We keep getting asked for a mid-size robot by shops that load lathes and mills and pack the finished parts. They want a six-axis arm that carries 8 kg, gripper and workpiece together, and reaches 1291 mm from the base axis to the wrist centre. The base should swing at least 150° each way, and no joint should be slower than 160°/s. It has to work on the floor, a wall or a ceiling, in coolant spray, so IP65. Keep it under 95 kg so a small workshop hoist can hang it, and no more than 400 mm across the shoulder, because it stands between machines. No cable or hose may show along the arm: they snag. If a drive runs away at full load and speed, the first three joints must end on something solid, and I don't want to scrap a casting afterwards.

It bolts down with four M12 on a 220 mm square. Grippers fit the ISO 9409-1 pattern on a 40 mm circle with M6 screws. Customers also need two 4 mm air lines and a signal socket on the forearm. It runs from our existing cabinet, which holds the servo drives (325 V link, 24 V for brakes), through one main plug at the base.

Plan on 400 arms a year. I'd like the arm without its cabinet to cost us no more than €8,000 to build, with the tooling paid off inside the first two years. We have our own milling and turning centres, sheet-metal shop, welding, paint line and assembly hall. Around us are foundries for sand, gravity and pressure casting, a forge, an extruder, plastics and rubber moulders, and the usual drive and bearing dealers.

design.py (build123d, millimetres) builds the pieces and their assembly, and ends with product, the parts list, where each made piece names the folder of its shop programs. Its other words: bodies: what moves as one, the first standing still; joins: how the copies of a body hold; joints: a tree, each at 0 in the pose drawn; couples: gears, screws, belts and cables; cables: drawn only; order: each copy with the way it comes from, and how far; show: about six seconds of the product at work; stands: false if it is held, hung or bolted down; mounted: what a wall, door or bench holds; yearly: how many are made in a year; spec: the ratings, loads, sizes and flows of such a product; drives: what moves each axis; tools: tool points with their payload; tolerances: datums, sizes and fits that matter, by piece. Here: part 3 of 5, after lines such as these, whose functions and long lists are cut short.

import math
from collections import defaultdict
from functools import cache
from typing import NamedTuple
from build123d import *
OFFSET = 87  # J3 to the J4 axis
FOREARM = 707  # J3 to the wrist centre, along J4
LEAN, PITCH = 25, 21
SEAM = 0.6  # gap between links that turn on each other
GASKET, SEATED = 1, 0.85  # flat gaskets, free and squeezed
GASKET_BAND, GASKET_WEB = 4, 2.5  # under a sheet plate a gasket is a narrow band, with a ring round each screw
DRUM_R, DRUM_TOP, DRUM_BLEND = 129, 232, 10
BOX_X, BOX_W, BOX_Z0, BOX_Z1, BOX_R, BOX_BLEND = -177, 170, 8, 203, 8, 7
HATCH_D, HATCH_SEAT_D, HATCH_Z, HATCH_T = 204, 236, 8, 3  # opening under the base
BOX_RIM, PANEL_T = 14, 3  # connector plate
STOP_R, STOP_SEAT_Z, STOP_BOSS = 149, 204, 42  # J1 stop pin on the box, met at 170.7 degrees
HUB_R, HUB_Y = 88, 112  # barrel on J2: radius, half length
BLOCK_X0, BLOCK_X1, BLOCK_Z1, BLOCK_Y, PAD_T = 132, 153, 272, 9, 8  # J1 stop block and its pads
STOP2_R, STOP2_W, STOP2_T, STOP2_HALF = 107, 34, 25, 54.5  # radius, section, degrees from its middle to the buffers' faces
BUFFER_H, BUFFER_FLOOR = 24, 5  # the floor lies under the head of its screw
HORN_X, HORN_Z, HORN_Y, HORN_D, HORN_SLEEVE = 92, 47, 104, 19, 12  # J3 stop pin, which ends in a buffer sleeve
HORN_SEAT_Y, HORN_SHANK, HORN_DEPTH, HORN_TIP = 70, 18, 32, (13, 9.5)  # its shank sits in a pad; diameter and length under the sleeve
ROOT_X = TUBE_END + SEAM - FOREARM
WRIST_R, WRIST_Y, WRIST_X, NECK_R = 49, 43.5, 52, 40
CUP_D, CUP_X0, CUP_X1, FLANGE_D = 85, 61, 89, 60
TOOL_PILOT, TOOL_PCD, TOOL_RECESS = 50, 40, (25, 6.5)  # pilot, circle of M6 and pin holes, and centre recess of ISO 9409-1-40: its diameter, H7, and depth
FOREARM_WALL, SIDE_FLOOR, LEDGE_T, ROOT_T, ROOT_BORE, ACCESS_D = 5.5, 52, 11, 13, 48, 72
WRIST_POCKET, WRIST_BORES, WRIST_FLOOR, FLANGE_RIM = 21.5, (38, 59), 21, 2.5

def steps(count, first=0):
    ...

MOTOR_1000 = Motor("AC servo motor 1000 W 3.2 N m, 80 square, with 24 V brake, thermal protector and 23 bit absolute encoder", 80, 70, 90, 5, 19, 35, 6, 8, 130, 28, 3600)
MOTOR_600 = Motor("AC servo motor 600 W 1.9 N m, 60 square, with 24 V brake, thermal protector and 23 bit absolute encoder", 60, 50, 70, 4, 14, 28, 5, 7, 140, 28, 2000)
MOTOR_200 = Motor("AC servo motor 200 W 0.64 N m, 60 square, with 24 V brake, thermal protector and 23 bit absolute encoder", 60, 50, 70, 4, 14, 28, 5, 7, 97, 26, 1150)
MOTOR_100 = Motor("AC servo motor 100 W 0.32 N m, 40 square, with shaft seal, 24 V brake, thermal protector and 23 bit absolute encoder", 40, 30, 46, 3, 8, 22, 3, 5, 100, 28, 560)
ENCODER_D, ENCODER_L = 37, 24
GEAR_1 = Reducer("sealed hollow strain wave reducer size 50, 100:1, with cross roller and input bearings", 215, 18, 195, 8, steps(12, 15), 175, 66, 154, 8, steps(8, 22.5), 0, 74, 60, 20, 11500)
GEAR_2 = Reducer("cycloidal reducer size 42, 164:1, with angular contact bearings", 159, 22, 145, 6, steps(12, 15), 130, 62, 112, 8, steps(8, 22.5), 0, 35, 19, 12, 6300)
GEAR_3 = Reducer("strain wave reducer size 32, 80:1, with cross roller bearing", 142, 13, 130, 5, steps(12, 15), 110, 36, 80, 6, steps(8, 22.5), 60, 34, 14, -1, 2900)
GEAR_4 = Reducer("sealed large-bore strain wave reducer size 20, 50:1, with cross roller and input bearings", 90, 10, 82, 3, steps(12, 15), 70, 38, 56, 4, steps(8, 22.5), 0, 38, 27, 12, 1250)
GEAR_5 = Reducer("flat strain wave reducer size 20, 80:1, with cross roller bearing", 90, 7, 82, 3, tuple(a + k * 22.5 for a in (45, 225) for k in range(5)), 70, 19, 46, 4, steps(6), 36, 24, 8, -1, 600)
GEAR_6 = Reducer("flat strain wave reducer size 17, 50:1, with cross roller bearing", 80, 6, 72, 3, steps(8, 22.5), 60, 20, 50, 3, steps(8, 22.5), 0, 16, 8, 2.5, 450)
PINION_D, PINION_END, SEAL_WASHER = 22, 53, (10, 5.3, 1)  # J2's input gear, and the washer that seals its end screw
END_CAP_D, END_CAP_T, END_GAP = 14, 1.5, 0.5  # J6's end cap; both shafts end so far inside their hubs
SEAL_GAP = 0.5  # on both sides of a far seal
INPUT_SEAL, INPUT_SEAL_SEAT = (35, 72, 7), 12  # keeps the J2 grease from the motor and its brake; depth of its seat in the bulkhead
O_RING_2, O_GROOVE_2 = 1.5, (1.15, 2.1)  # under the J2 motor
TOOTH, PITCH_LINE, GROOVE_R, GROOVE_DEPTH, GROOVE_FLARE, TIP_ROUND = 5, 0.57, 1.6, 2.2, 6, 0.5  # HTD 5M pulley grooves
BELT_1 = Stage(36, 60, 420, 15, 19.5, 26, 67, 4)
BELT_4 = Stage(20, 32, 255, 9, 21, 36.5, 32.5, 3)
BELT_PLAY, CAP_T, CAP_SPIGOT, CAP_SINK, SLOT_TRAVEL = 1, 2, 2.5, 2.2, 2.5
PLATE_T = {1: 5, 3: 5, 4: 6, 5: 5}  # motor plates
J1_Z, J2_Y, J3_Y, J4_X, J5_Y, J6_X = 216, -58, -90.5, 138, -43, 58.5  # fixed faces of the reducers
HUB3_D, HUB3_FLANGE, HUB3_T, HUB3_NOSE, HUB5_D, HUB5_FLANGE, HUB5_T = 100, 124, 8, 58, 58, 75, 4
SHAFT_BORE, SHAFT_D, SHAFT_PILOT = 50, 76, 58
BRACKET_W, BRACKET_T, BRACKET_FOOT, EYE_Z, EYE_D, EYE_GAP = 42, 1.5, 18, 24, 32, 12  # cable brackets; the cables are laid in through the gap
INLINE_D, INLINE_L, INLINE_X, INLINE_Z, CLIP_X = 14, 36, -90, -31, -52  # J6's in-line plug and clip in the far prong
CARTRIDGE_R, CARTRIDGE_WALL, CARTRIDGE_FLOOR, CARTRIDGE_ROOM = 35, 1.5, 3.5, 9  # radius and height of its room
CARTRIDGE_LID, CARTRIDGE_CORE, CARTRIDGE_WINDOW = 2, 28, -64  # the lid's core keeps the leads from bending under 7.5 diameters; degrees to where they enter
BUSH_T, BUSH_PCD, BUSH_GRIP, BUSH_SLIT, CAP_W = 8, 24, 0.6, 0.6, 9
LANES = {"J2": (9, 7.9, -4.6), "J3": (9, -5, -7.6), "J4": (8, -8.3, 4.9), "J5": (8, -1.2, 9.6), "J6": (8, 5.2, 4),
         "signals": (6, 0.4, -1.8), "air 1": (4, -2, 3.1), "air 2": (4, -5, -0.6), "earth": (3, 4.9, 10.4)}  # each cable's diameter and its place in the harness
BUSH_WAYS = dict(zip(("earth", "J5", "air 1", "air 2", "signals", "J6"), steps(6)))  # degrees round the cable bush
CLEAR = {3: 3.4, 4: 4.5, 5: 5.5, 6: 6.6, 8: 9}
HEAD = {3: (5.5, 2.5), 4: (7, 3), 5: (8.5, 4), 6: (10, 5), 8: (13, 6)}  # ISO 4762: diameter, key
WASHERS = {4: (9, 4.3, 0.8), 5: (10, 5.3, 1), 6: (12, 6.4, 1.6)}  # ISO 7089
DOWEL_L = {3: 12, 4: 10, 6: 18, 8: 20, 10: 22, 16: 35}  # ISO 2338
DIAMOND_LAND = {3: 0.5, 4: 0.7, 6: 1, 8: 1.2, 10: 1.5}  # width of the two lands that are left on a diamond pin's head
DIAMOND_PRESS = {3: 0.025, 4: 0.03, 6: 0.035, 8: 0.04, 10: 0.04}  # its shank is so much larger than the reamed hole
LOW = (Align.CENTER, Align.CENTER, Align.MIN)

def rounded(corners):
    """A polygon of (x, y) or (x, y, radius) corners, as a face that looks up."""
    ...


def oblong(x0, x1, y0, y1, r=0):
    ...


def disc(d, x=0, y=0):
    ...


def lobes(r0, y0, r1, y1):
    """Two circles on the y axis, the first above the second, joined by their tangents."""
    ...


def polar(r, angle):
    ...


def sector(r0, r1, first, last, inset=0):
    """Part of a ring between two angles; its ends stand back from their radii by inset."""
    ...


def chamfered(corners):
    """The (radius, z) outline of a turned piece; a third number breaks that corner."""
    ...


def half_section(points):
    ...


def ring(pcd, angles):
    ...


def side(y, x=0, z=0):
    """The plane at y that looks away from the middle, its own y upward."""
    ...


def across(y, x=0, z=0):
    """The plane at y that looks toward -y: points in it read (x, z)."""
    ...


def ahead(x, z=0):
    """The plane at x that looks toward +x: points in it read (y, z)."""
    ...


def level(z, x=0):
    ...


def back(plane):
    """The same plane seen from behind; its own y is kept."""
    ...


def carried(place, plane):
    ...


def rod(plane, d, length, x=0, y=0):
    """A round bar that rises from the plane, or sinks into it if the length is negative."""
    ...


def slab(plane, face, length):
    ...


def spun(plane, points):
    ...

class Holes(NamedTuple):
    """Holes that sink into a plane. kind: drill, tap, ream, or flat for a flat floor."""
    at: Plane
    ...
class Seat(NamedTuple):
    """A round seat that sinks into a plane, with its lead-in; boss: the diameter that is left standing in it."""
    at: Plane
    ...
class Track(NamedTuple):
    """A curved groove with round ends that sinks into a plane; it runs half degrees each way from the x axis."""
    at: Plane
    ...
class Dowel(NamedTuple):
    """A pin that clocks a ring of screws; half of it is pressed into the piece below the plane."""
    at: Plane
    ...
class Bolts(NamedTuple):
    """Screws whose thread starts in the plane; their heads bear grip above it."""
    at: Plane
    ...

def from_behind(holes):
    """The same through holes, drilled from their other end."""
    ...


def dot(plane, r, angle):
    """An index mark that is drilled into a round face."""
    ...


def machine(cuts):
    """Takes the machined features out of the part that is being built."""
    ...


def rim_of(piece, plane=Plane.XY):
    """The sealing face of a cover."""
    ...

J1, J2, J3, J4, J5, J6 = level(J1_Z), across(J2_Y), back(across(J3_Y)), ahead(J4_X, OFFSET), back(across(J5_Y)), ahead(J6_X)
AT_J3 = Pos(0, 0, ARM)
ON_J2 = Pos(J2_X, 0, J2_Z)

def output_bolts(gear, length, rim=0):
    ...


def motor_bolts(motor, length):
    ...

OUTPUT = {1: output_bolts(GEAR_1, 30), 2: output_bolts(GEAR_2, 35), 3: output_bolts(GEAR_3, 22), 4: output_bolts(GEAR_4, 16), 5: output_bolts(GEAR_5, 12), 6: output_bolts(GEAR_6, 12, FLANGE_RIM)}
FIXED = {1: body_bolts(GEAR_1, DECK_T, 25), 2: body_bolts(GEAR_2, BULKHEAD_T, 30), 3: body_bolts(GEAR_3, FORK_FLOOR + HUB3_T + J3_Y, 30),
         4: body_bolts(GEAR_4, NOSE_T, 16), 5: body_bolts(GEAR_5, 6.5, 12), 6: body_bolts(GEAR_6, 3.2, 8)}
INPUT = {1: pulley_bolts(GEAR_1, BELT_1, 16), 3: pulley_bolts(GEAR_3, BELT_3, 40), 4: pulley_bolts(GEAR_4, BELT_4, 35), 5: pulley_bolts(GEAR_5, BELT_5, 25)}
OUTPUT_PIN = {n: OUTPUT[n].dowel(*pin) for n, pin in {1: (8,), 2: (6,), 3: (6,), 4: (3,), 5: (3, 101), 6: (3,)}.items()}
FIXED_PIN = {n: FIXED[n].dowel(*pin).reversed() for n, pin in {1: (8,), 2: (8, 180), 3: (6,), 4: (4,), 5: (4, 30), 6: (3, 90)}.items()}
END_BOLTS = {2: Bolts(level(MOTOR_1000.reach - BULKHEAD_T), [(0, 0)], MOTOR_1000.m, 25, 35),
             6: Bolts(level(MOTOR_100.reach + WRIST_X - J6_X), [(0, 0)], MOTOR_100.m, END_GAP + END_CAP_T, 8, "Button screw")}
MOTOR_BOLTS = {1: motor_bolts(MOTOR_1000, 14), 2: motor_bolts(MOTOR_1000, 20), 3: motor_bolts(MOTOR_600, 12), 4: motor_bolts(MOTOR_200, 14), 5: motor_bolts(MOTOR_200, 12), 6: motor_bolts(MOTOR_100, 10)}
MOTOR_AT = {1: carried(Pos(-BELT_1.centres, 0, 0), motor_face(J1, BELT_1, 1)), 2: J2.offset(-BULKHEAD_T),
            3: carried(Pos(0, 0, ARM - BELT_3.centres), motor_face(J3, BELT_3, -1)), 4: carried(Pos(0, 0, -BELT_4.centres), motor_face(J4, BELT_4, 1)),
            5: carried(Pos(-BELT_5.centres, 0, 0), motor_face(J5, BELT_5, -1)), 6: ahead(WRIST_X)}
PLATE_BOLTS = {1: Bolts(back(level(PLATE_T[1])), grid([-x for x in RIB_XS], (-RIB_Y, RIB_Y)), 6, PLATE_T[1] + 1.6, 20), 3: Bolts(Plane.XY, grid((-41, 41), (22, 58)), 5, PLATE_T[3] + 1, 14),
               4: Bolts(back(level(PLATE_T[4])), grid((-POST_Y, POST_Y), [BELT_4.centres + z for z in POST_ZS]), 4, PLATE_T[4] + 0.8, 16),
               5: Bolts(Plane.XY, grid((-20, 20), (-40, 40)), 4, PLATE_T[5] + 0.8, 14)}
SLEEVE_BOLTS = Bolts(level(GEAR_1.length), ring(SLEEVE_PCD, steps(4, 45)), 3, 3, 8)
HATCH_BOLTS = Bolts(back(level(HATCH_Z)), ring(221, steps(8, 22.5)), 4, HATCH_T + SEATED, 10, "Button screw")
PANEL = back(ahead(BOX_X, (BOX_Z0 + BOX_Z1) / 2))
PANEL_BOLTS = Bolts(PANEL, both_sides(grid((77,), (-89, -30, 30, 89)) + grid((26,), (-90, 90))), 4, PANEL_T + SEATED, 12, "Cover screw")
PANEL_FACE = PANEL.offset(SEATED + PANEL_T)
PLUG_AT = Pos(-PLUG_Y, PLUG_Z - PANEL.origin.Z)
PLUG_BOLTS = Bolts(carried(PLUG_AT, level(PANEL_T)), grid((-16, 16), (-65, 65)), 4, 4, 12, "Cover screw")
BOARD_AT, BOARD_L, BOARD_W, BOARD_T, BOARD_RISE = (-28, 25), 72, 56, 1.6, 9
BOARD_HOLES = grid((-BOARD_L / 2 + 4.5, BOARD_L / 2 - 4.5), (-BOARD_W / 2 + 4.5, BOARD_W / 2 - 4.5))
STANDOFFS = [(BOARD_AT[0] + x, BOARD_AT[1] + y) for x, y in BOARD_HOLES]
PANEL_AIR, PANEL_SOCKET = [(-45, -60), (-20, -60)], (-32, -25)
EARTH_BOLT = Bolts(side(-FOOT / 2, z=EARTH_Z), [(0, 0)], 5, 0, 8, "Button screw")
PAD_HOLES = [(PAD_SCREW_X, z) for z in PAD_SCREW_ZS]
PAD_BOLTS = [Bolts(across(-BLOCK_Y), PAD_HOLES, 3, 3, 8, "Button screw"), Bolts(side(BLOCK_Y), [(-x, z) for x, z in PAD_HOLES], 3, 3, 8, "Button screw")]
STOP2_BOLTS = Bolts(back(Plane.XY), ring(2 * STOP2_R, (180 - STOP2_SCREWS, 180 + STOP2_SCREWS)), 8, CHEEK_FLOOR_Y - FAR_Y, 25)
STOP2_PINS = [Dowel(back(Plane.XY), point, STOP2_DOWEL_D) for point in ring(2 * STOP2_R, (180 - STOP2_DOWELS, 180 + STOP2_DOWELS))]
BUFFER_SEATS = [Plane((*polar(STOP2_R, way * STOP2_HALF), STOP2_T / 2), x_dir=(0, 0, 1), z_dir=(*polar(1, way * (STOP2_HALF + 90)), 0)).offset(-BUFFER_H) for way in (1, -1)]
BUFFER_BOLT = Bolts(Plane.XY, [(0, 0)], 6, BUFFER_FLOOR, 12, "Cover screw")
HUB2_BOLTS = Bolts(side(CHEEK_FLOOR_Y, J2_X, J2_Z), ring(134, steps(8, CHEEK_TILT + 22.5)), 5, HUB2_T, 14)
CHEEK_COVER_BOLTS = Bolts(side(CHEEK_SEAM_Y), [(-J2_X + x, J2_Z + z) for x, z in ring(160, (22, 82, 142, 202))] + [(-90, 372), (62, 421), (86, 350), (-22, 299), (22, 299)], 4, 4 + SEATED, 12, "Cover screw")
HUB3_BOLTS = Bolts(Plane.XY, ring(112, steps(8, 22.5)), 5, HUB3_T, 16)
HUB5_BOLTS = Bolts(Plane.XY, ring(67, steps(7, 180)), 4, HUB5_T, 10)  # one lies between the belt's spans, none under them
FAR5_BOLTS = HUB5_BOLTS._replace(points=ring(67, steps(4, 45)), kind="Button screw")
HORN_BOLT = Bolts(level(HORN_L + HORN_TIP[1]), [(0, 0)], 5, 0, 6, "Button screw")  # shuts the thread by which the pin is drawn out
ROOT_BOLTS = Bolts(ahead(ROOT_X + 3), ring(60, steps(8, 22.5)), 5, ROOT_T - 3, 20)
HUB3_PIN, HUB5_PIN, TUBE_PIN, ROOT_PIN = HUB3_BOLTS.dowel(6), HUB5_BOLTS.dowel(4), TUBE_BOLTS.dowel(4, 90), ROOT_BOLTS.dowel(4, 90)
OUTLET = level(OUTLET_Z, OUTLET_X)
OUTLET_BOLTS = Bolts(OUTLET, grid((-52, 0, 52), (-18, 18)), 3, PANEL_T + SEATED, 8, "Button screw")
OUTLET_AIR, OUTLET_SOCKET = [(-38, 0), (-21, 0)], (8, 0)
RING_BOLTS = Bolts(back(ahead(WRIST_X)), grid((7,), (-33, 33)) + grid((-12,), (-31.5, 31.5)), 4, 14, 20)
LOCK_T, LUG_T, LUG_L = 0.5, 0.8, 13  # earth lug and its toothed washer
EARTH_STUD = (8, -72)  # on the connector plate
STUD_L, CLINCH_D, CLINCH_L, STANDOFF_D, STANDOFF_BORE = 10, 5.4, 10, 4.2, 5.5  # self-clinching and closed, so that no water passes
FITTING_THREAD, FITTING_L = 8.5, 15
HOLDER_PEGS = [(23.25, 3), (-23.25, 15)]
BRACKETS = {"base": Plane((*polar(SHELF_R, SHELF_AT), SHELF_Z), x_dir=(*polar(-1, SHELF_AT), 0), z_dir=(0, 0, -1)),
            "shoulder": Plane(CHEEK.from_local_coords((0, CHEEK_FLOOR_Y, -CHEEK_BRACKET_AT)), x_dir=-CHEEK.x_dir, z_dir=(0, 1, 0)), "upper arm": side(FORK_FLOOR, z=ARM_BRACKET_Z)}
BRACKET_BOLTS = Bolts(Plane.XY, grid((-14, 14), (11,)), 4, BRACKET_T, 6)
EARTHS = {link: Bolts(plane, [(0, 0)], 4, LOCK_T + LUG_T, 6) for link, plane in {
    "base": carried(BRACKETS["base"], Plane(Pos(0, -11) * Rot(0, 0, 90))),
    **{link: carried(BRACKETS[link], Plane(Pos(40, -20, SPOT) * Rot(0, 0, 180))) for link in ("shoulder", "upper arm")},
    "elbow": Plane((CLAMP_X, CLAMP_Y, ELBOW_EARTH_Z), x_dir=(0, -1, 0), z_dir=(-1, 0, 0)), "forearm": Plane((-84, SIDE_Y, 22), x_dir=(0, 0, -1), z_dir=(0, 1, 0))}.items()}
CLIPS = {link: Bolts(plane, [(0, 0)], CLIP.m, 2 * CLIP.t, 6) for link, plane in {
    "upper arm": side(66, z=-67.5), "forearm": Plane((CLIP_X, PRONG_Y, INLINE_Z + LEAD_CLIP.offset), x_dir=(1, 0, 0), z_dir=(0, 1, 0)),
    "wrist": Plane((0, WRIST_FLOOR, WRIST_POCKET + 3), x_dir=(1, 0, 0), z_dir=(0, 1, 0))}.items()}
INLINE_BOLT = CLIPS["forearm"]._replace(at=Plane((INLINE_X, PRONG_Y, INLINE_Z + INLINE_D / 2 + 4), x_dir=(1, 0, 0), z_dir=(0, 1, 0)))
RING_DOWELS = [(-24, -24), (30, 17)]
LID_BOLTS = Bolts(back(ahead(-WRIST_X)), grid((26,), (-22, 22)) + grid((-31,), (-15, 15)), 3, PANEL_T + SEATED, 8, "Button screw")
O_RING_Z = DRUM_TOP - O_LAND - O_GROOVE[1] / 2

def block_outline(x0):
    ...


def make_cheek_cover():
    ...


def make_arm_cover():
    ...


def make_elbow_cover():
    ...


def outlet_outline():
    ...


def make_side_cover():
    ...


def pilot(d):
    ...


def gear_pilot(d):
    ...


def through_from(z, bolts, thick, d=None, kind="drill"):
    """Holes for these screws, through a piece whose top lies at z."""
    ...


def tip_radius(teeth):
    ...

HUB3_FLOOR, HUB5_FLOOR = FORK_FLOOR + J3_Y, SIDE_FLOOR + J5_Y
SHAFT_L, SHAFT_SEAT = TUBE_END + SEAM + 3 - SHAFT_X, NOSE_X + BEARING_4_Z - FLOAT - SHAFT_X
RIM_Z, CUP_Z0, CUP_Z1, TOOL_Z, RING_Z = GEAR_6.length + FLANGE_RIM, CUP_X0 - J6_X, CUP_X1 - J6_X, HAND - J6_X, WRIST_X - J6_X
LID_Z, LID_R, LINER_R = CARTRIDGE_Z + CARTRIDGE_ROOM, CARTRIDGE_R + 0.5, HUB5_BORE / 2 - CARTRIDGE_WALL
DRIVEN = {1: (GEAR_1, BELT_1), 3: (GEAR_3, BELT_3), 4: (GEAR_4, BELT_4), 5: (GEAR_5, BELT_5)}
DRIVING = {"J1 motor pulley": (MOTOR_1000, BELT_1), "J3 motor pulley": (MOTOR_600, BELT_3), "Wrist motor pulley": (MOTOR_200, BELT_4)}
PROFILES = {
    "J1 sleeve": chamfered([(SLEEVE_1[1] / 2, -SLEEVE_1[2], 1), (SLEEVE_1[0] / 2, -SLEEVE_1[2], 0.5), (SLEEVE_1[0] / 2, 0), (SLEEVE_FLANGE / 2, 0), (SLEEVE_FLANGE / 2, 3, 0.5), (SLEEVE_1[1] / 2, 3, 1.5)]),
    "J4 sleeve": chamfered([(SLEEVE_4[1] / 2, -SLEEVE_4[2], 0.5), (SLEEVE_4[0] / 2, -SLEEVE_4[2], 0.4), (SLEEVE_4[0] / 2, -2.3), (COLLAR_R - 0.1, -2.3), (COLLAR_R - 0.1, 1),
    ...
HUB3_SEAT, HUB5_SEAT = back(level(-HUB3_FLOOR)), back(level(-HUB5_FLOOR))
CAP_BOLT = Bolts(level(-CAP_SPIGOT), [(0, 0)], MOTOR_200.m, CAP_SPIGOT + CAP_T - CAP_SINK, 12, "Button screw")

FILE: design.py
TURNED_CUTS = {
    "J1 sleeve": [through_from(3, SLEEVE_BOLTS, 3)],
    "J2 far hub": [HUB2_BOLTS._replace(at=Plane.XY).clear()],
    "J3 drive hub": [FIXED[3].clear(), from_behind(FIXED_PIN[3].below(FIXED[3].grip)), HUB3_BOLTS.on(HUB3_SEAT).clear(), HUB3_PIN.on(HUB3_SEAT).clear(HUB3_T)],
    "J5 drive hub": [FIXED[5].sunk(HUB5_FLOOR + HUB5_T - FIXED[5].grip), FIXED[5].clear(), from_behind(FIXED_PIN[5].below(HUB5_FLOOR + HUB5_T)), HUB5_BOLTS.on(HUB5_SEAT).clear(), HUB5_PIN.on(HUB5_SEAT).clear(HUB5_T)],
    "J3 far hub": [HUB3_BOLTS.clear()],
    "J5 far hub": [FAR5_BOLTS.clear()],
    "J3 stop pin": [HORN_BOLT.tapped()],
    "Lead cartridge": [Holes(back(level(HUB5_T)), FAR5_BOLTS.points, 10, 2.5, "flat"),  # over the heads of the hub's screws, which keep it from turning
                       Track(carried(Rot(0, 0, CARTRIDGE_WINDOW), level(LID_Z + CARTRIDGE_LID)), CARTRIDGE_R + CARTRIDGE_WALL / 2, 5, 8, CARTRIDGE_ROOM + CARTRIDGE_LID)],
    "J4 shaft": [OUTPUT[4].on(level(-GEAR_4.length)).tapped(10), OUTPUT_PIN[4].on(level(-GEAR_4.length)).below(), ROOT_BOLTS._replace(at=level(SHAFT_L)).tapped(), ROOT_PIN._replace(at=level(SHAFT_L)).below()],
    "Wrist ring": [FIXED[6].sunk(-RING_Z - FIXED[6].grip), FIXED[6].clear(), from_behind(FIXED_PIN[6].below(-RING_Z)), MOTOR_BOLTS[6].on(level(RING_Z)).tapped(-RING_Z),
                   RING_BOLTS._replace(at=back(level(RING_Z))).tapped(CUP_Z0 - 0.5 - RING_Z), Holes(back(level(RING_Z)), [(-x, y) for x, y in RING_DOWELS], 3, 5, "ream"), dot(level(CUP_Z0 - 3), CUP_D / 2, 0)],
    "Nose": [OUTPUT[6].tapped(), OUTPUT_PIN[6].below(), dot(level(CUP_Z0 + 2.5), CUP_D / 2, 0)],
    "Tool flange": [from_behind(through_from(RIM_Z, OUTPUT[6], FLANGE_RIM)), OUTPUT_PIN[6].clear(FLANGE_RIM), Holes(level(TOOL_Z), ring(TOOL_PCD, (45, 90, 135, 225, 270, 315)), 6, 10, "tap"),
                    Holes(level(TOOL_Z), ring(TOOL_PCD, (0,)), 6, 8, "ream"), Seat(level(TOOL_Z), *TOOL_RECESS)],
    "Small pulley cap": [CAP_BOLT.sunk(CAP_SINK), CAP_BOLT.clear()],
    **{f"J{n} pulley": [INPUT[n].clear()] for n in (1, 4)},
    **{f"J{n} pulley": [INPUT[n].sunk(DRIVEN[n][1].width + BELT_PLAY - 2), INPUT[n].clear()] for n in (3, 5)}}


@cache
def make_turned(name):
    with BuildPart() as piece:
        revolve(half_section(PROFILES[name]), Axis.Z)
        machine(TURNED_CUTS.get(name, []))
    return piece.part


def groove_centre(teeth):
    return tip_radius(teeth) - GROOVE_DEPTH + GROOVE_R


def toothed(teeth):
    """A pulley's outline, with a groove on the x axis: a round floor, flanks that flare from it, and rounded tips."""
    r, flare = tip_radius(teeth), math.radians(GROOVE_FLARE)
    apex = groove_centre(teeth) - GROOVE_R / math.sin(flare)
    half = math.degrees(flare - math.asin(apex * math.sin(flare) / r))
    return rounded([corner for a in steps(teeth) for corner in ((*polar(r, a - half), TIP_ROUND), (*polar(apex, a), GROOVE_R), (*polar(r, a + half), TIP_ROUND))])


def tooth_gaps(plane, teeth, width):
    return slab(plane, disc(2 * tip_radius(teeth) + 2) - toothed(teeth), width)


def key_top(motor):
    """From the shaft's axis to the floor of the hub's keyway, DIN 6885."""
    return round(motor.shaft / 2 + 0.46 * motor.key, 1)


def keyway(motor):
    return oblong(0, key_top(motor), -motor.key / 2, motor.key / 2)


@cache
def make_driven_pulley(joint):
    stage = DRIVEN[joint][1]
    with BuildPart() as pulley:
        add(make_turned(f"J{joint} pulley"))
        add(tooth_gaps(level(-stage.drop), stage.large, -stage.width - BELT_PLAY), mode=Mode.SUBTRACT)
    return pulley.part


@cache
def make_motor_pulley(name):
    motor, stage = DRIVING[name]
    with BuildPart() as pulley:
        add(make_turned(name))
        add(tooth_gaps(level(stage.rise), stage.small, stage.width + BELT_PLAY), mode=Mode.SUBTRACT)
        extrude(keyway(motor), 40, mode=Mode.SUBTRACT)
    return pulley.part


# ================================================================ plates, gaskets and small pieces
def plate_outline(joint):
    """The motor plates."""
    c = BELT_4.centres
    return rounded({1: [(-44, -63, 6), (51, -63, 6), (51, 63, 6), (-44, 63, 6)],
                    3: [(-28, -29.5, 7), (28, -29.5, 7), (48, 12, 8), (48, 68, 8), (-48, 68, 8), (-48, 12, 8)],
                    4: [(-31, -31, 6), (31, -31, 6), (38.5, 26, 6), (38.5, c + 31, 6), (19, c + 31, 4), (19, c - 19, 15), (-19, c - 19, 15), (-19, c + 31, 4), (-38.5, c + 31, 6), (-38.5, 26, 6)],
                    5: [(-32, -46, 5), (32, -46, 5), (32, 46, 5), (-32, 46, 5)]}[joint])


PLATE_MOTOR = {1: MOTOR_1000, 3: MOTOR_600, 4: MOTOR_200, 5: MOTOR_200}
SHEET_CUTS = {
    **{f"J{n} motor plate": [through_from(PLATE_T[n], MOTOR_BOLTS[n], PLATE_T[n], kind="tap")] for n in PLATE_MOTOR},
    "Connector plate": [through_from(PANEL_T, PLUG_BOLTS, PANEL_T, CLINCH_D), Holes(level(PANEL_T), STANDOFFS, STANDOFF_D, PANEL_T, through=True), Holes(level(PANEL_T), [EARTH_STUD], 4, PANEL_T, through=True)]}


@cache
def make_motor_plate(joint):
    bolts = PLATE_BOLTS[joint]
    with BuildPart() as plate:
        with BuildSketch():
            add(plate_outline(joint))
            Circle(PLATE_MOTOR[joint].pilot / 2 + 0.15, mode=Mode.SUBTRACT)
            with Locations(*through_from(0, bolts, 0).points):
                SlotCenterToCenter(2 * SLOT_TRAVEL, CLEAR[bolts.m], rotation=90 * (joint in (3, 4)), mode=Mode.SUBTRACT)
        extrude(amount=PLATE_T[joint])
        machine(SHEET_CUTS[f"J{joint} motor plate"])
    return plate.part


def pierced(outline, bolts, *windows):
    return outline.cut(*(disc(CLEAR[bolts.m], x, y) for x, y in bolts.points), *windows).faces()[0]


def panel_outline():
    return oblong(1 - BOX_W / 2, BOX_W / 2 - 1, 1.5 - (BOX_Z1 - BOX_Z0) / 2, (BOX_Z1 - BOX_Z0) / 2 - 1.5, BOX_R)


@cache
def make_bottom_plate():
    with BuildPart() as plate:
        extrude(pierced(disc(HATCH_SEAT_D - 2), HATCH_BOLTS), HATCH_T)
    return plate.part


@cache
def make_connector_plate():
    with BuildPart() as plate:  # cut-out and holes of a Han 24B bulkhead housing
        extrude(pierced(panel_outline(), PANEL_BOLTS, PLUG_AT * oblong(-17.5, 17.5, -56, 56, 2), disc(12.3, *PANEL_SOCKET), *(disc(5.3, *p) for p in PANEL_AIR)), PANEL_T)
        machine(SHEET_CUTS["Connector plate"])
    return plate.part


@cache
def make_outlet_plate():
    with BuildPart() as plate:
        extrude(pierced(outlet_outline(), OUTLET_BOLTS, disc(12.3, *OUTLET_SOCKET), *(disc(5.3, *p) for p in OUTLET_AIR)), PANEL_T)
    return plate.part


@cache
def make_wrist_lid():
    with BuildPart() as lid:
        extrude(pierced(disc(2 * NECK_R), LID_BOLTS), PANEL_T)
    return lid.part


@cache
def make_large_pulley_cap():
    with BuildPart() as cap:
        Cylinder(tip_radius(BELT_1.small) + 2, CAP_T, align=LOW)
        Hole(CLEAR[MOTOR_1000.m] / 2)
    return cap.part


@cache
def make_end_cap():
    with BuildPart() as cap:
        Cylinder(END_CAP_D / 2, END_CAP_T, align=LOW)
        Hole(CLEAR[MOTOR_100.m] / 2)
    return cap.part


STOP2_CUTS = {"face": [STOP2_BOLTS.tapped(), *(pin.below() for pin in STOP2_PINS)], "ends": [BUFFER_BOLT.on(seat).tapped() for seat in BUFFER_SEATS]}
BUFFER_CUTS = [BUFFER_BOLT.sunk(BUFFER_H - BUFFER_FLOOR), BUFFER_BOLT.clear()]


def stop_block_outline():
    return sector(STOP2_R - STOP2_W / 2, STOP2_R + STOP2_W / 2, -STOP2_HALF, STOP2_HALF, BUFFER_H)


def buffer_outline():
    """It lies against the cheek, which keeps it from turning."""
    return oblong(0.5 - STOP2_T / 2, STOP2_T / 2 - 0.5, 1 - STOP2_W / 2, STOP2_W / 2 - 1, 2)


@cache
def make_buffer():
    with BuildPart() as buffer:
        extrude(buffer_outline(), BUFFER_H, dir=(0, 0, 1))
        machine(BUFFER_CUTS)
    return buffer.part


@cache
def make_stop_block():
    with BuildPart() as block:
        extrude(stop_block_outline(), STOP2_T, dir=(0, 0, 1))
        machine(sum(STOP2_CUTS.values(), []))
    return block.part


def in_arcs(face):
    """The same face, with arcs where a cone has cut it."""
    def plain(wire):
        return Wire([Edge.make_three_point_arc(e @ 0, e @ 0.5, e @ 1) if e.geom_type == GeomType.HYPERBOLA else e for e in wire.edges()])
    return Face(plain(face.outer_wire()), [plain(wire) for wire in face.inner_wires()])


def edge_band(outline, bolts):
    """A band along a plate's edge that takes in its screws."""
    with BuildSketch() as window:
        add(outline)
        offset(amount=-GASKET_BAND)
        with Locations(*bolts.points):
            Circle(CLEAR[bolts.m] / 2 + GASKET_WEB, mode=Mode.SUBTRACT)
    return pierced(outline, bolts, window.sketch)


@cache
def make_gasket(name):
    """Each gasket follows the sealing face of its cover, or the edge of its plate."""
    cheek = CHEEK_COVER_BOLTS.at.offset(SEATED)
    face = {"Bottom gasket": lambda: edge_band(disc(HATCH_SEAT_D - 2), HATCH_BOLTS),
            "Connector gasket": lambda: edge_band(panel_outline(), PANEL_BOLTS),
            "Cheek gasket": lambda: cheek.to_local_coords(rim_of(make_cheek_cover(), cheek)),
            "Arm gasket": lambda: rim_of(make_arm_cover()),
            "Elbow gasket": lambda: rim_of(make_elbow_cover()),
            "Side gasket": lambda: in_arcs(rim_of(make_side_cover())),
            "Outlet gasket": lambda: edge_band(outlet_outline(), OUTLET_BOLTS),
            "Wrist gasket": lambda: edge_band(disc(2 * NECK_R), LID_BOLTS)}[name]()
    with BuildPart() as gasket:
        extrude(face, GASKET, dir=(0, 0, 1))
    return gasket.part


@cache
def make_cable_bush():
    """Grips each line where the harness leaves the J4 shaft; they are pushed in through the slits."""
    with BuildPart() as bush:
        with BuildSketch():
            Circle(ROOT_BORE / 2 + 0.5)
            for name, angle in BUSH_WAYS.items():
                with Locations(Rot(0, 0, angle) * Pos(BUSH_PCD / 2, 0)):
                    Circle((LANES[name][0] - BUSH_GRIP) / 2, mode=Mode.SUBTRACT)
                    Rectangle(ROOT_BORE / 2, BUSH_SLIT, align=(Align.MIN, Align.CENTER), mode=Mode.SUBTRACT)
        extrude(amount=BUSH_T)
    return bush.part


def pad_outline(hand):
    face = Pos(-BLOCK_X0, -DRUM_TOP) * block_outline(BLOCK_X0)
    return face if hand > 0 else mirror(face, Plane.YZ, mode=Mode.PRIVATE).face()


def pad_cuts(hand):
    bolts = PAD_BOLTS[0]._replace(at=Plane.XY, points=[(hand * (x - BLOCK_X0), z - DRUM_TOP) for x, z in PAD_HOLES])
    return [bolts.sunk(PAD_T - bolts.grip), bolts.clear()]


@cache
def make_stop_pad(hand):
    with BuildPart() as pad:
        extrude(pad_outline(hand), PAD_T, dir=(0, 0, 1))
        machine(pad_cuts(hand))
    return pad.part


@cache
def make_cable_bracket():
    t, top = BRACKET_T, EYE_Z + BRACKET_W / 2 - 1
    with BuildPart() as bracket:
        extrude(ahead(-BRACKET_W / 2) * rounded([(-t / 2, 0, 2 * t), (BRACKET_FOOT, 0), (BRACKET_FOOT, t), (t / 2, t, t), (t / 2, top), (-t / 2, top)]), BRACKET_W)
        extrude(across(BRACKET_FOOT) * rounded([(-BRACKET_W / 2, 0), (BRACKET_W / 2, 0), (BRACKET_W / 2, top, 12), (-BRACKET_W / 2, top, 12)]), 2 * BRACKET_FOOT, mode=Mode.INTERSECT)
        add([rod(across(t, z=EYE_Z), EYE_D, 2 * t), slab(across(t), oblong(-EYE_GAP / 2, EYE_GAP / 2, EYE_Z, top), 2 * t)], mode=Mode.SUBTRACT)
        machine([BRACKET_BOLTS.clear()])
    return bracket.part


@cache
def make_battery_board():
    with BuildPart() as board:
        with BuildSketch():
            Rectangle(BOARD_L, BOARD_W)
            with Locations(*BOARD_HOLES):
                Circle(1.6, mode=Mode.SUBTRACT)
            with Locations(*HOLDER_PEGS):
                Circle(1.3, mode=Mode.SUBTRACT)
        extrude(amount=BOARD_T)
    return board.part


# ================================================================ bought units
def motor_section(motor):
    half, relief = motor.square / 2, HEAD[motor.m][0] / 2 + 0.75
    corner = motor.pcd / 2 / math.sqrt(2) - relief
    quarter = [(half, -corner), (half, corner), (corner, corner, relief)]
    return rounded([(*Vector(x, y).rotate(Axis.Z, a), *r)[:2] + tuple(r) for a in steps(4) for x, y, *r in quarter])


def stator_length(motor):
    return motor.length - motor.brake - ENCODER_L


@cache
def make_stator(motor):
    half, long, journal = motor.square / 2, stator_length(motor), motor.shaft / 2 + 2
    with BuildPart() as stator:
        extrude(motor_section(motor), -long)
        extrude(oblong(-half, half, -half, half, 0.08 * motor.square), -motor.flange)
        Cylinder(pilot(motor.pilot), 3, align=LOW)
        revolve(half_section([(0, 3), (journal + 0.03, 3), (journal + 0.03, -motor.flange), (0.55 * half, -motor.flange), (0.55 * half, 6 - long), (journal + 0.03, 6 - long), (journal + 0.03, -long), (0, -long)]), Axis.Z, mode=Mode.SUBTRACT)
        machine([motor_bolts(motor, 0).clear()])
    return stator.part


@cache
def make_rotor(motor):
    long, journal, drum, r = stator_length(motor), motor.shaft / 2 + 2, 0.55 * motor.square / 2 - 0.5, pilot(motor.shaft)
    tail = -long - motor.brake
    with BuildPart() as rotor:
        revolve(half_section(chamfered([(0, motor.reach), (r, motor.reach, 0.5), (r, 4), (journal, 4), (journal, -motor.flange - 0.1), (drum, -motor.flange - 0.1), (drum, 6.1 - long), (journal, 6.1 - long),
                                        (journal, -long - 8), (drum + 3, -long - 8), (drum + 3, -long - 12), (journal, -long - 12), (journal, tail + 0.5), (3, tail + 0.5), (3, tail - 12), (0, tail - 12)])), Axis.Z)
        extrude(level(7) * oblong(0, key_top(motor) - 0.3, 0.01 - motor.key / 2, motor.key / 2 - 0.01), motor.reach - 9)
        add(rod(level(motor.reach), motor.m, -12), mode=Mode.SUBTRACT)
    return rotor.part


@cache
def make_brake(motor):
    top = -stator_length(motor)
    with BuildPart() as brake:
        extrude(level(top) * motor_section(motor), -motor.brake)
        add([rod(level(top), motor.shaft + 5, -motor.brake), rod(level(top - 7.7), 0.55 * motor.square + 6, -4.6)], mode=Mode.SUBTRACT)
    return brake.part


@cache
def make_encoder(motor):
    top, d, half = ENCODER_L - motor.length, max(ENCODER_D, 0.55 * motor.square), min(7, 0.15 * motor.square)
    with BuildPart() as encoder:
        revolve(half_section(chamfered([(3.05, top), (d / 2, top), (d / 2, -motor.length, 1.5), (0, -motor.length), (0, top - 13), (3.05, top - 13)])), Axis.Z)
        extrude(level(top - 5) * oblong(d / 2 - 3, plug_reach(motor), -half, half, 1), -14)  # keyed hybrid plug
    return encoder.part


def plug_reach(motor):
    return max(motor.square / 2 - 1, 28)


def gear_sizes(gear):
    """Radius of the teeth, thickness of the front and the end plate, height of the bearing's raceway."""
    return gear.body_pcd / 2 - gear.body_m, 0.12 * gear.length + 2.5 * bool(gear.recess), max(0.12 * gear.length, 2), gear.length - 0.62 * gear.flange


def gear_holes(gear):
    n = GEARS.index(gear) + 1
    return FIXED[n].tapped(), INPUT[n].tapped() if n in INPUT else None


def gear_pins(gear):
    n = GEARS.index(gear) + 1
    return FIXED_PIN[n].above()._replace(kind="flat"), OUTPUT_PIN[n].clear(OUTPUT[n].grip)


GEARS = [GEAR_1, GEAR_2, GEAR_3, GEAR_4, GEAR_5, GEAR_6]


@cache
def make_gear_body(gear):
    teeth, front, end, race = gear_sizes(gear)
    r, v = gear_pilot(gear.body), 0.2 * gear.flange
    s = {GEAR_2: gear.shaft / 2 + 5, GEAR_6: teeth - 1}.get(gear, gear.shaft / 2 + 0.03)  # the grease of J2 and the cam of J6 go in here
    mouth = [(s, 2.5), (gear.recess / 2, 2.5), (gear.recess / 2, 0)] if gear.recess else [(s, 0)]
    with BuildPart() as body:
        revolve(half_section(chamfered([*mouth, (r, 0, 0.5), (r, race - v), (r + v, race), (r, race + v), (r, gear.length - end - 0.2), (teeth, gear.length - end - 0.2), (teeth, front), (s, front)])), Axis.Z)
        machine([gear_holes(gear)[0]._replace(kind="flat"), gear_pins(gear)[0]])
    return body.part


@cache
def make_gear_output(gear):
    teeth, front, end, race = gear_sizes(gear)
    r, s, v, long = gear_pilot(gear.body) + 0.04, gear.shaft / 2 + 0.03, 0.2 * gear.flange, gear.length
    centre = {GEAR_1: s, GEAR_4: s, GEAR_6: END_CAP_D / 2 + 1}.get(gear, 0)
    with BuildPart() as output:
        revolve(half_section(chamfered([(centre, long), (gear_pilot(gear.d), long, 0.5), (gear_pilot(gear.d), long - gear.flange), (r, long - gear.flange), (r, race - v), (r + v, race), (r, race + v), (r, long - end),
                                        (teeth - 0.2, long - end), (teeth - 0.2, front + 1), (teeth - 1.2, front + 1), (teeth - 1.2, long - end), (centre, long - end)])), Axis.Z)
        machine([output_bolts(gear, 0).clear(), gear_pins(gear)[1]])
        if gear is GEAR_1:
            machine([SLEEVE_BOLTS.tapped()._replace(kind="flat")])
        if gear is GEAR_4:
            add(rod(level(long), SHAFT_PILOT, -2.5), mode=Mode.SUBTRACT)
    return output.part


@cache
def make_gear_input(gear):
    teeth, front, end, _ = gear_sizes(gear)
    s, b, cam = pilot(gear.shaft), gear.bore / 2, front + 0.1 + 0.3 * gear.length
    inner = END_BOLTS[6].at.origin.Z + END_GAP if gear is GEAR_6 else gear.length - end - 0.1
    far = [(s, inner), (s, gear.length - 3), (b, gear.length - 3)] if gear in (GEAR_1, GEAR_4) else [(b, inner)]
    with BuildPart() as cam_shaft:
        revolve(half_section(chamfered([(b, -gear.reach), (s, -gear.reach, 0.4), (s, front + 0.1), (teeth - 1.3, front + 0.1), (teeth - 1.3, cam), (s + 2, cam), (s + 2, inner), *far])), Axis.Z)
        if holes := gear_holes(gear)[1]:
            machine([holes._replace(kind="flat")])
        else:
            extrude(keyway(MOTOR_100), gear.length, both=True, mode=Mode.SUBTRACT)
    return cam_shaft.part


@cache
def make_input_gear():
    """The pinion of the cycloidal reducer. The input seal runs on its ground hub, whose bore and keyway are blind."""
    s, b, floor, bolt = pilot(GEAR_2.shaft), GEAR_2.bore / 2, END_BOLTS[2].at.origin.Z + END_GAP, END_BOLTS[2]
    seat = bolt._replace(grip=bolt.grip - SEAL_WASHER[2])
    with BuildPart() as pinion:
        revolve(half_section(chamfered([(b, -GEAR_2.reach, 0.4), (s, -GEAR_2.reach, 0.4), (s, floor + 3), (PINION_D / 2, floor + 16), (PINION_D / 2, PINION_END, 1), (0, PINION_END), (0, floor), (b, floor)])), Axis.Z)
        extrude(level(floor) * keyway(MOTOR_1000), -floor - GEAR_2.reach, mode=Mode.SUBTRACT)
        machine([seat.sunk(PINION_END - bolt.at.origin.Z - seat.grip)._replace(d=SEAL_WASHER[0] + 1), seat.clear()])
    return pinion.part


@cache
def make_bearing_ring(bearing, outer):
    w, split = bearing.width, bearing.bore / 2 + 0.15 * (bearing.d - bearing.bore) + 0.02 * outer
    edge, rib = (bearing.d if outer else bearing.bore) / 2, split + 0.1 * (bearing.d - bearing.bore)
    with BuildPart() as race:
        revolve(half_section(chamfered([(edge, 0, 0.5), (split, 0), (split, 0.25 * w), (rib, 0.5 * w), (split, 0.75 * w), (split, w), (edge, w, 0.5)])), Axis.Z)
    return race.part


@cache
def make_seal(shaft, bore, w):
    r, case = shaft / 2, bore / 2 + 0.1
    with BuildPart() as seal:
        revolve(half_section([(r + 0.8, 0), (case, 0), (case, w), (case - 1.2, w), (case - 1.2, 1.5), (r + 2.2, 1.5), (r + 2.2, 0.8 * w), (r + 0.8, 0.8 * w), (r - 0.2, 0.6 * w), (r + 0.8, 0.3 * w)]), Axis.Z)
    return seal.part


@cache
def make_o_ring(bore, cord):
    with BuildPart() as o_ring:
        Torus((bore + cord) / 2, cord / 2)
    return o_ring.part


@cache
def make_sealing_cap():
    r = ACCESS_D / 2 + 0.25
    with BuildPart() as cap:
        revolve(half_section(chamfered([(0, 0), (r, 0, 0.5), (r, -CAP_W, 0.6), (r - 1.5, -CAP_W), (r - 1.5, -1.5), (0, -1.5)])), Axis.Z)
    return cap.part


@cache
def make_belt(stage):
    """Round the large pulley at the origin and the small one on -y; its teeth are left out"""
    def outline(grow):
        return lobes(tip_radius(stage.large) + grow, 0, tip_radius(stage.small) + grow, -stage.centres)
    with BuildPart() as belt:
        extrude(outline(1.7), stage.width)
        extrude(outline(0.02), stage.width, mode=Mode.SUBTRACT)
    return belt.part


@cache
def make_screw(m, length):
    head, key = HEAD[m]
    with BuildPart() as screw:
        revolve(half_section(chamfered([(0, -length), (m / 2, -length, 0.1 * m), (m / 2, 0), (head / 2, 0), (head / 2, m, 0.1 * m), (0, m)])), Axis.Z)
        with BuildSketch(level(m)):
            RegularPolygon(key / 2, 6, major_radius=False)
        extrude(amount=-0.55 * m, mode=Mode.SUBTRACT)
    return screw.part


@cache
def make_button_screw(m, length):
    head, high, key = 1.9 * m, 0.55 * m, {3: 2, 4: 2.5, 5: 3}[m]
    with BuildPart() as screw:
        revolve(half_section([(0, -length), (0.4 * m, -length), (m / 2, 0.1 * m - length), (m / 2, 0), (head / 2, 0), (head / 2, 0.15 * high), (0.4 * head, 0.85 * high, 0.6 * m), (0.22 * head, high), (0, high)]), Axis.Z)
        with BuildSketch(level(high)):
            RegularPolygon(key / 2, 6, major_radius=False)
        extrude(amount=-0.6 * high, mode=Mode.SUBTRACT)
    return screw.part


@cache
def make_bush(d, bore, length):
    """Washers, dowels and studs."""
    with BuildPart() as bush:
        revolve(half_section([(bore / 2, 0), (d / 2, 0), (d / 2, length), (bore / 2, length)] if bore else chamfered([(0, 0), (d / 2, 0, 0.1 * d), (d / 2, length, 0.1 * d), (0, length)])), Axis.Z)
    return bush.part


@cache
def make_diamond_pin(d):
    """A round shank below z = 0, and a head that is relieved to two lands on the y axis: it clocks, and leaves the centring to the pilot."""
    half, shank, r, land = DOWEL_L[d] / 2, (d + DIAMOND_PRESS[d]) / 2, pilot(d), DIAMOND_LAND[d] / 2
    slope, shoulder = math.tan(math.radians(35)), math.sqrt(r ** 2 - land ** 2)
    tip, waist = shoulder + land / slope, land + shoulder * slope
    with BuildPart() as pin:
        revolve(half_section(chamfered([(0, -half), (shank, -half, 0.1 * d), (shank, 0), (r, 0), (r, half, 0.15 * d), (0, half)])), Axis.Z)
        extrude(disc(2 * d) - rounded([(0, -tip), (waist, 0), (0, tip), (-waist, 0)]), half, dir=(0, 0, 1), mode=Mode.SUBTRACT)
    return pin.part


@cache
def make_buffer_sleeve():
    """It is stretched over the tip of the J3 stop pin."""
    bore = HORN_TIP[0] / 2 - 0.15
    with BuildPart() as sleeve:
        revolve(half_section([(bore, 0), (HORN_D / 2, 0), (HORN_D / 2, HORN_SLEEVE, 1), (bore, HORN_SLEEVE)]), Axis.Z)
    return sleeve.part


@cache
def make_grease_plug():
    with BuildPart() as plug:
        revolve(half_section(chamfered([(0, -6), (3, -6, 0.6), (3, 0), (0, 0)])), Axis.Z)
        with BuildSketch():
            RegularPolygon(1.5, 6, major_radius=False)
        extrude(amount=-2.4, mode=Mode.SUBTRACT)
    return plug.part


@cache
def make_standoff():
    with BuildPart() as standoff:
        Cylinder(STANDOFF_D / 2, PANEL_T + BOARD_RISE, align=LOW)
        add(rod(level(PANEL_T + BOARD_RISE), 3, -STANDOFF_BORE), mode=Mode.SUBTRACT)
    return standoff.part


@cache
def make_blind_nut():
    with BuildPart() as nut:
        revolve(half_section([(2, -1), (CLINCH_D / 2, -1), (CLINCH_D / 2, 0), (4, 0), (4, 2), (2.8, 2), (2.8, CLINCH_L - 1), (0, CLINCH_L - 1), (0, CLINCH_L - 2.5), (2, CLINCH_L - 2.5)]), Axis.Z)
    return nut.part


@cache
def make_nut(flats, high, bore):
    with BuildPart() as nut:
        with BuildSketch():
            RegularPolygon(flats / 2, 6, major_radius=False)
            Circle(bore / 2, mode=Mode.SUBTRACT)
        extrude(amount=high)
    return nut.part


@cache
def make_air_fitting():
    with BuildPart() as fitting:
        with BuildSketch():
            RegularPolygon(5, 6, major_radius=False)
        extrude(amount=4)
        revolve(half_section([(0, -FITTING_L), (1.6, -FITTING_L), (1.6, -FITTING_THREAD), (2.5, -FITTING_THREAD), (2.5, 4), (4.7, 4), (4.7, 7), (0, 7)]), Axis.Z)
        add([rod(level(7), 4, -5), rod(level(7), 2, -7 - FITTING_L)], mode=Mode.SUBTRACT)
    return fitting.part


@cache
def make_signal_socket():
    with BuildPart() as socket:
        revolve(half_section(chamfered([(0, -12), (6, -12), (6, 0), (9, 0), (9, 2.5), (7.5, 2.5), (7.5, 9, 1), (0, 9)])), Axis.Z)
    return socket.part


@cache
def make_grommet():
    r, t = EYE_D / 2 + 0.3, BRACKET_T / 2
    with BuildPart() as grommet:
        revolve(half_section([(0, -2.5), (r + 2, -2.5, 0.8), (r + 2, -t), (r, -t), (r, t), (r + 2, t), (r + 2, 2.5, 0.8), (0, 2.5)]), Axis.Z)
        add([rod(level(-2.5), d, 5, x, y) for d, x, y in LANES.values()], mode=Mode.SUBTRACT)
    return grommet.part


@cache
def make_earth_lug():
    with BuildPart() as lug:
        extrude(lobes(2, LUG_L - 4, 4, 0), LUG_T, dir=(0, 0, 1))
        add(rod(across(LUG_L, z=2.4), 4.4, 6))
        Hole(WASHERS[4][1] / 2)
    return lug.part

@cache
def make_clip(clip):
    along = ahead(-clip.width / 2)
    with BuildPart() as band:
        extrude(along * oblong(-HEAD[clip.m][0] / 2 - 0.4, clip.offset, 0, 2 * clip.t), clip.width)
        add(rod(along, 2 * clip.high, clip.width, clip.offset, clip.high + 0.01))
        add([rod(along, clip.d, clip.width, clip.offset, clip.high), rod(Plane.XY, CLEAR[clip.m], 2 * clip.t)], mode=Mode.SUBTRACT)
    return band.part


@cache
def make_inline_plug():
    """Plug and socket, mated; they lie beside their screw as a bundle does in a clip."""
    r, half = INLINE_D / 2, INLINE_L / 2
    with BuildPart() as plug:
        add(spun(Plane((0, r + 4, r + 0.5), z_dir=(1, 0, 0)), chamfered([(0, -half), (r, -half, 1.5), (r, -0.3), (r - 0.5, 0), (r, 0.3), (r, half, 1.5), (0, half)])))
        extrude(oblong(-10, 10, -4, r + 6, 2), INLINE_BOLT.grip)
        add(rod(Plane.XY, CLEAR[INLINE_BOLT.m], INLINE_BOLT.grip), mode=Mode.SUBTRACT)
    return plug.part


LEVER_PIVOT = (26, 14)
# The insert's six modules: pin diameter, and pins in each row. Three take the phases and earths of two motors each, one the brakes, and two the encoders with their screens.
MODULES, MODULE_PITCH = [(2.5, (4, 4))] * 3 + [(1.6, (4, 4, 4))] + [(1.6, (6, 5, 6))] * 2, 14.7


@cache
def make_connector():
    with BuildPart() as housing:
        extrude(oblong(-21.5, 21.5, -70, 70, 3), 4)
        extrude(oblong(-19, 19, -57.5, 57.5, 4), 27)
        extrude(level(27) * oblong(-16.5, 16.5, -55, 55, 2), -8, mode=Mode.SUBTRACT)
        extrude(oblong(-16, 16, -52, 52, 2), -14)
        for k, (d, rows) in enumerate(MODULES):
            for j, count in enumerate(rows):
                with Locations((0, MODULE_PITCH * (k - len(MODULES) / 2 + (j + 0.5) / len(rows)), 19)), GridLocations(28 / max(rows), 0, count, 1):
                    Cylinder(d / 2, 7, align=LOW)
        add([rod(ahead(-23.5), 7, 47, way * LEVER_PIVOT[0], LEVER_PIVOT[1]) for way in (1, -1)])
        machine([Holes(level(4), PLUG_BOLTS.points, CLEAR[4], 4, through=True)])
    return housing.part


@cache
def make_connector_lever():
    plate = rounded([(19, 8, 5), (32, 8, 4), (50, 19, 3), (61, 20), (61, 31), (47, 52, 2), (38, 47, 1), (42, 39, 1), (34, 34, 2), (31, 26, 3), (19, 20, 5)]) - disc(7, *LEVER_PIVOT)
    with BuildPart() as lever:
        for x in (-21.5, 20):
            extrude(ahead(x) * plate, 1.5, dir=(1, 0, 0))
        extrude(ahead(-21.5) * oblong(59, 61, 20, 31), 43)
    return lever.part


# ================================================================ where everything goes, in the order of assembly
ON_BASE = Location()
ON_ARM = ON_J2 * Rot(0, -LEAN, 0)
ON_ELBOW = ON_ARM * AT_J3 * Rot(0, LEAN - PITCH, 0)
ON_WRIST = ON_ELBOW * Pos(FOREARM, 0, OFFSET)
MOTORS = {1: MOTOR_1000, 2: MOTOR_1000, 3: MOTOR_600, 4: MOTOR_200, 5: MOTOR_200, 6: MOTOR_100}
PLUG_TURN = {1: -90, 2: 0, 3: -90, 4: 180, 5: 180, 6: 0}  # which way each motor's plug looks
# For each joint: the link that carries the motor and its frame, the joint's plane in it, the link that holds the reducer's output and that plane.
CHAIN = {1: ("base", ON_BASE, carried(ON_BASE, J1), "shoulder", carried(ON_BASE, J1)), 2: ("upper arm", ON_ARM, carried(ON_ARM, J2), "shoulder", carried(ON_J2, J2)),
         3: ("upper arm", ON_ARM, carried(ON_ARM * AT_J3, J3), "elbow", carried(ON_ELBOW, J3)), 4: ("elbow", ON_ELBOW, carried(ON_ELBOW, J4), "forearm", carried(ON_ELBOW, J4)),
         5: ("forearm", ON_WRIST, carried(ON_WRIST, J5), "wrist", carried(ON_WRIST, J5)), 6: ("wrist", ON_WRIST, carried(ON_WRIST, J6), "flange", carried(ON_WRIST, J6))}
PLACES, BODIES, JOINS, DRIVE_PARTS = defaultdict(list), defaultdict(list, base=[]), [], {}


def copy(name, body, place):
    PLACES[name].append(place.location if isinstance(place, Plane) else place)
    BODIES[body].append(f"{name}-{len(PLACES[name])}")
    return BODIES[body][-1]


def put(copies, way=None, travel=400):
    step = {"put": [copies] if isinstance(copies, str) else copies}
    return step | ({"from": [round(v, 5) for v in way], "travel": travel} if way else {})


def group(name, *steps):
    return {"group": name, "steps": list(steps)}


def fit(name, body, plane, way=1, travel=400):
    """One copy that comes along its own z, or against it."""
    return put(copy(name, body, plane), plane.z_dir * way, travel)


def pressed(name, body, plane, host, way=1, path=()):
    step = put(copy(name, body, plane)) | {"path": [list(move) for move in path]} if path else fit(name, body, plane, way)
    JOINS.append([step["put"][0], host, "press"])
    return step


def each(name, body, plane, points, host=None):
    copies = [copy(name, body, plane.location * Pos(x, y)) for x, y in points]
    JOINS.extend([c, host, "press"] for c in copies if host)
    return put(copies, plane.z_dir)


def screws(bolts, body, frame):
    return each(f"{bolts.kind} M{bolts.m}x{bolts.length}", body, carried(frame, bolts.at).offset(bolts.grip), bolts.points)


def dowel(pin, body, frame, host):
    return each(f"Dowel {pin.d}x{pin.length}", body, carried(frame, pin.at).offset(-pin.length / 2), [pin.point], host)


def diamond_pin(pin, body, frame, host, centre=(0, 0)):
    """Its lands stand square to the line from the pilot or dowel that centres the piece."""
    plane = Plane(pin.point, x_dir=Vector(pin.point) - Vector(centre), z_dir=(0, 0, 1))
    return pressed(f"Diamond pin {pin.d}x{pin.length}", body, carried(carried(frame, pin.at), plane), host)


def pin_pair(plane, points, d, body, frame, host):
    """A round dowel and a diamond pin, for a piece that has no pilot."""
    first, second = (Dowel(plane, point, d) for point in points)
    return dowel(first, body, frame, host), diamond_pin(second, body, frame, host, first.point)


def fixed_pin(n, host):
    return diamond_pin(FIXED_PIN[n], CHAIN[n][0], CHAIN[n][2], host)


def output_pin(n, host):
    return diamond_pin(OUTPUT_PIN[n], *CHAIN[n][3:], host)


def gear_names(n):
    return [f"J{n} {part}" for part in (("reducer carrier", "reducer case", "reducer input") if n == 2 else ("circular spline", "flexspline", "wave generator"))]


def reducer(n):
    """The input of a direct drive goes in with its motor."""
    link, _, at, driven, out = CHAIN[n]
    return [copy(name, body, place) for name, body, place in zip(gear_names(n)[:3 if n in DRIVEN else 2], (link, driven, f"J{n} input"), (at, out, at))]


def direct_input(n, washer, thick):
    """It is drawn against the shoulder of the motor's shaft by an end screw."""
    at, body, bolt = CHAIN[n][2], f"J{n} input", END_BOLTS[n]
    return [fit(gear_names(n)[2], body, at), fit(washer, body, carried(at, bolt.at).offset(bolt.grip - thick)), screws(bolt, body, at)]


def motor(n):
    link, frame = CHAIN[n][:2]
    at, size = carried(frame, MOTOR_AT[n]).location, MOTORS[n].name.split(" W")[0].split()[-1] + " W"
    case = [copy(f"{part} {size}", link, at * Rot(0, 0, PLUG_TURN[n])) for part in ("Stator", "Brake", "Encoder")]
    DRIVE_PARTS[n] = [case[0], copy(f"Rotor {size}", f"J{n} rotor" if n in DRIVEN else f"J{n} input", at), case[2]]
    return [*case, DRIVE_PARTS[n][1]]


def motor_group(n):
    """Motor, plate and pulley, built on the bench."""
    link, frame = CHAIN[n][:2]
    at, stage, m, rotor = carried(frame, MOTOR_AT[n]), DRIVEN[n][1], MOTORS[n].m, f"J{n} rotor"
    end = at.offset(stage.rise + stage.width + BELT_PLAY)
    steps = [put(motor(n)), fit(f"J{n} motor plate", link, at), screws(MOTOR_BOLTS[n], link, at), fit(f"J{n} motor pulley" if n < 4 else "Wrist motor pulley", rotor, at),
             fit("Large pulley cap" if n == 1 else "Small pulley cap", rotor, end), screws(Bolts(Plane.XY, [(0, 0)], m, CAP_T, 12, "Button screw") if n == 1 else CAP_BOLT, rotor, end)]
    DRIVE_PARTS[n].append(steps[3]["put"][0])
    return group(f"J{n} motor", *steps)


def driven_pulley(n):
    at = CHAIN[n][2]
    return [fit(f"J{n} pulley", f"J{n} input", at, -1), screws(INPUT[n], f"J{n} input", at)]


def shaft_pulley(n):
    """It is pressed through both inner rings, while the press bears on the far one."""
    step = fit(f"J{n} pulley", f"J{n} input", CHAIN[n][2], -1)
    JOINS.extend([f"J{n} pulley-1", f"J{n} input bearing inner ring-{k}", "press"] for k in (1, 2))
    return step


def belt_up(n):
    """The motor plate's screws and the belt. The screws stay loose until the belt is on and the plate is drawn back in its slots"""
    link, frame, at = CHAIN[n][:3]
    stage, bolts, face = DRIVEN[n][1], PLATE_BOLTS[n], carried(frame, MOTOR_AT[n])
    toward = face.origin - at.origin - at.z_dir * (face.origin - at.origin).dot(at.z_dir)
    plane = Plane(at.offset(-stage.drop - stage.width - BELT_PLAY / 2).origin, x_dir=at.z_dir.cross(toward), z_dir=at.z_dir)
    return [each(f"Washer M{bolts.m}", link, carried(face, bolts.at).offset(PLATE_T[n]), bolts.points), screws(bolts, link, face), put(copy(f"J{n} belt", link, plane)) | {"in_place": "wound"}]


def bearing(name, outer, inner, plane, host):
    rings = [copy(f"{name} bearing outer ring", outer, plane), copy(f"{name} bearing inner ring", inner, plane)]
    JOINS.append([rings[0], host, "press"])
    return put(rings, plane.z_dir)


def far_side(n, outer, inner, frame, floor, face, host):
    """A support bearing, and the seal outboard of it."""
    return [bearing(f"J{n}", outer, inner, carried(frame, side(floor)), host), pressed(f"J{n} far seal", outer, back(carried(frame, side(face - SEAL_GAP))), host, -1)]


def cover(name, gasket, body, face, bolts, place=None):
    """A gasket, its cover and their screws, on a sealing face."""
    return [fit(gasket, body, face.offset((SEATED - GASKET) / 2)), put(copy(name, body, place or face.offset(SEATED)), face.z_dir), screws(bolts._replace(at=Plane.XY), body, face)]


def fittings(body, face, air, socket):
    inside = back(face.offset(-PANEL_T))
    return [each("Air fitting", body, face, air), each("Signal socket", body, face, [socket]), each("Socket nut", body, inside, [(-socket[0], socket[1])]), each("Nut M5", body, inside, [(-x, y) for x, y in air])]


def clinched(name, plane, points, host):
    """Studs and standoffs are pressed in from the outer face of a plate."""
    return put(each(name, "base", back(plane), [(-x, y) for x, y in points], host)["put"], plane.z_dir)


def bracket(link, frame):
    """The cables are laid into its eye, and the split grommet is squeezed in round them."""
    plane = carried(frame, BRACKETS[link])
    steps = [fit("Cable bracket", link, plane), screws(BRACKET_BOLTS, link, plane), put(copy("Grommet", link, carried(plane, back(across(0, z=EYE_Z)))), plane.y_dir, 8)]
    JOINS.append([steps[2]["put"][0], steps[0]["put"][0], "press"])
    return steps


def screwed(name, bolt, link, frame):
    return [fit(name, link, carried(frame, bolt.at)), screws(bolt, link, frame)]


def earth_lug(link, plane):
    return [fit("Earth washer", link, plane), fit("Earth lug", link, plane.offset(LOCK_T))]


def earthed(link, frame):
    return [*earth_lug(link, carried(frame, EARTHS[link].at)), screws(EARTHS[link], link, frame)]


def output_side(n, host):
    """The screws of a reducer's output flange, and the seal over them."""
    _, _, at, driven, out = CHAIN[n]
    return [screws(OUTPUT[n], driven, out), pressed(f"J{n} oil seal", driven, out.offset({1: DRUM_TOP + SEAM + 1 - J1_Z, 3: 0.5, 5: 0, 6: CUP_Z0 + 0.5}[n]), host, -1)]


X, Y, Z = Vector(1, 0, 0), Vector(0, 1, 0), Vector(0, 0, 1)
UP_ARM, FORWARD = carried(ON_ARM, Plane.XY).z_dir, carried(ON_ELBOW, Plane.XY).x_dir
UP_FOREARM = carried(ON_ELBOW, Plane.XY).z_dir
PLUG_PLANE = carried(PANEL_FACE, Plane(PLUG_AT))
BOARD_PLANE = back(carried(PANEL_FACE, Plane((*BOARD_AT, -PANEL_T - BOARD_RISE))))
EARTH_PLANE = back(carried(PANEL.offset(SEATED), Plane(EARTH_STUD)))
OUTLET_FACE = carried(ON_WRIST, OUTLET).offset(SEATED + PANEL_T)
J4_OUT, BUSH_X = CHAIN[4][2].offset(GEAR_4.length), ROOT_X + 4

# Every screw goes in with threadlocker, which also seals the threads that run through: those of the hubs, the J2 stop, the grease plugs and the test port.
# Flange sealant goes on each machined joint that has no gasket or O-ring: reducers, hubs, far cheek, tube, forearm root and wrist ring.
# Retaining compound goes on the outer ring of every bearing, and on the dowels that run through the far cheek and the far prong. None of the three is drawn
ORDER = [
    # J1
    put(copy("Base", "base", ON_BASE)),
    pressed("Stop pin", "base", level(STOP_SEAT_Z, -STOP_R), "Base-1"), pressed("O-ring", "base", level(O_RING_Z), "Base-1"),
    fixed_pin(1, "Base-1"), screws(EARTH_BOLT, "base", ON_BASE),
    group("J1 reducer", put(reducer(1)), fit("J1 sleeve", "shoulder", J1.offset(GEAR_1.length)), screws(SLEEVE_BOLTS, "shoulder", J1)),
    group("shoulder", put(copy("Shoulder", "shoulder", ON_BASE)), output_pin(1, "Shoulder-1"), put("@J1 reducer", -Z), *output_side(1, "Shoulder-1"),
          fit("Near stop pad", "shoulder", across(-BLOCK_Y, BLOCK_X0, DRUM_TOP)), screws(PAD_BOLTS[0], "shoulder", ON_BASE),
          fit("Far stop pad", "shoulder", side(BLOCK_Y, BLOCK_X0, DRUM_TOP)), screws(PAD_BOLTS[1], "shoulder", ON_BASE)),
    put("@shoulder", Z), screws(FIXED[1], "base", J1), *driven_pulley(1),
    motor_group(1), put("@J1 motor") | {"path": [list(X * 9), list(-Z * 25), list(X * 44), list(-Z * 300)]}, *belt_up(1),
    # J2; its lead is plugged in and clipped before the bearing goes in
    output_pin(2, "Shoulder-1"), put(reducer(2), Y), screws(OUTPUT[2], "shoulder", CHAIN[2][4]),
    group("upper arm", put(copy("Upper arm", "upper arm", ON_ARM)), fixed_pin(2, "Upper arm-1"), pressed("J2 input seal", "upper arm", CHAIN[2][2].offset(-INPUT_SEAL_SEAT), "Upper arm-1"),
          pressed("J2 oil seal", "upper arm", back(carried(ON_ARM, side(0.5 - HUB_Y))), "Upper arm-1", -1)),
    put("@upper arm", Y), screws(FIXED[2], "upper arm", CHAIN[2][2]), fit("J2 O-ring", "upper arm", carried(ON_ARM, back(MOTOR_AT[2])).offset(-O_GROOVE_2[0] / 2)),
    group("J2 motor", put(motor(2)), *direct_input(2, "Seal washer", SEAL_WASHER[2])),
    put("@J2 motor", Y), screws(MOTOR_BOLTS[2].on(MOTOR_AT[2]), "upper arm", ON_ARM), *screwed("Cable clip", CLIPS["upper arm"], "upper arm", ON_ARM),
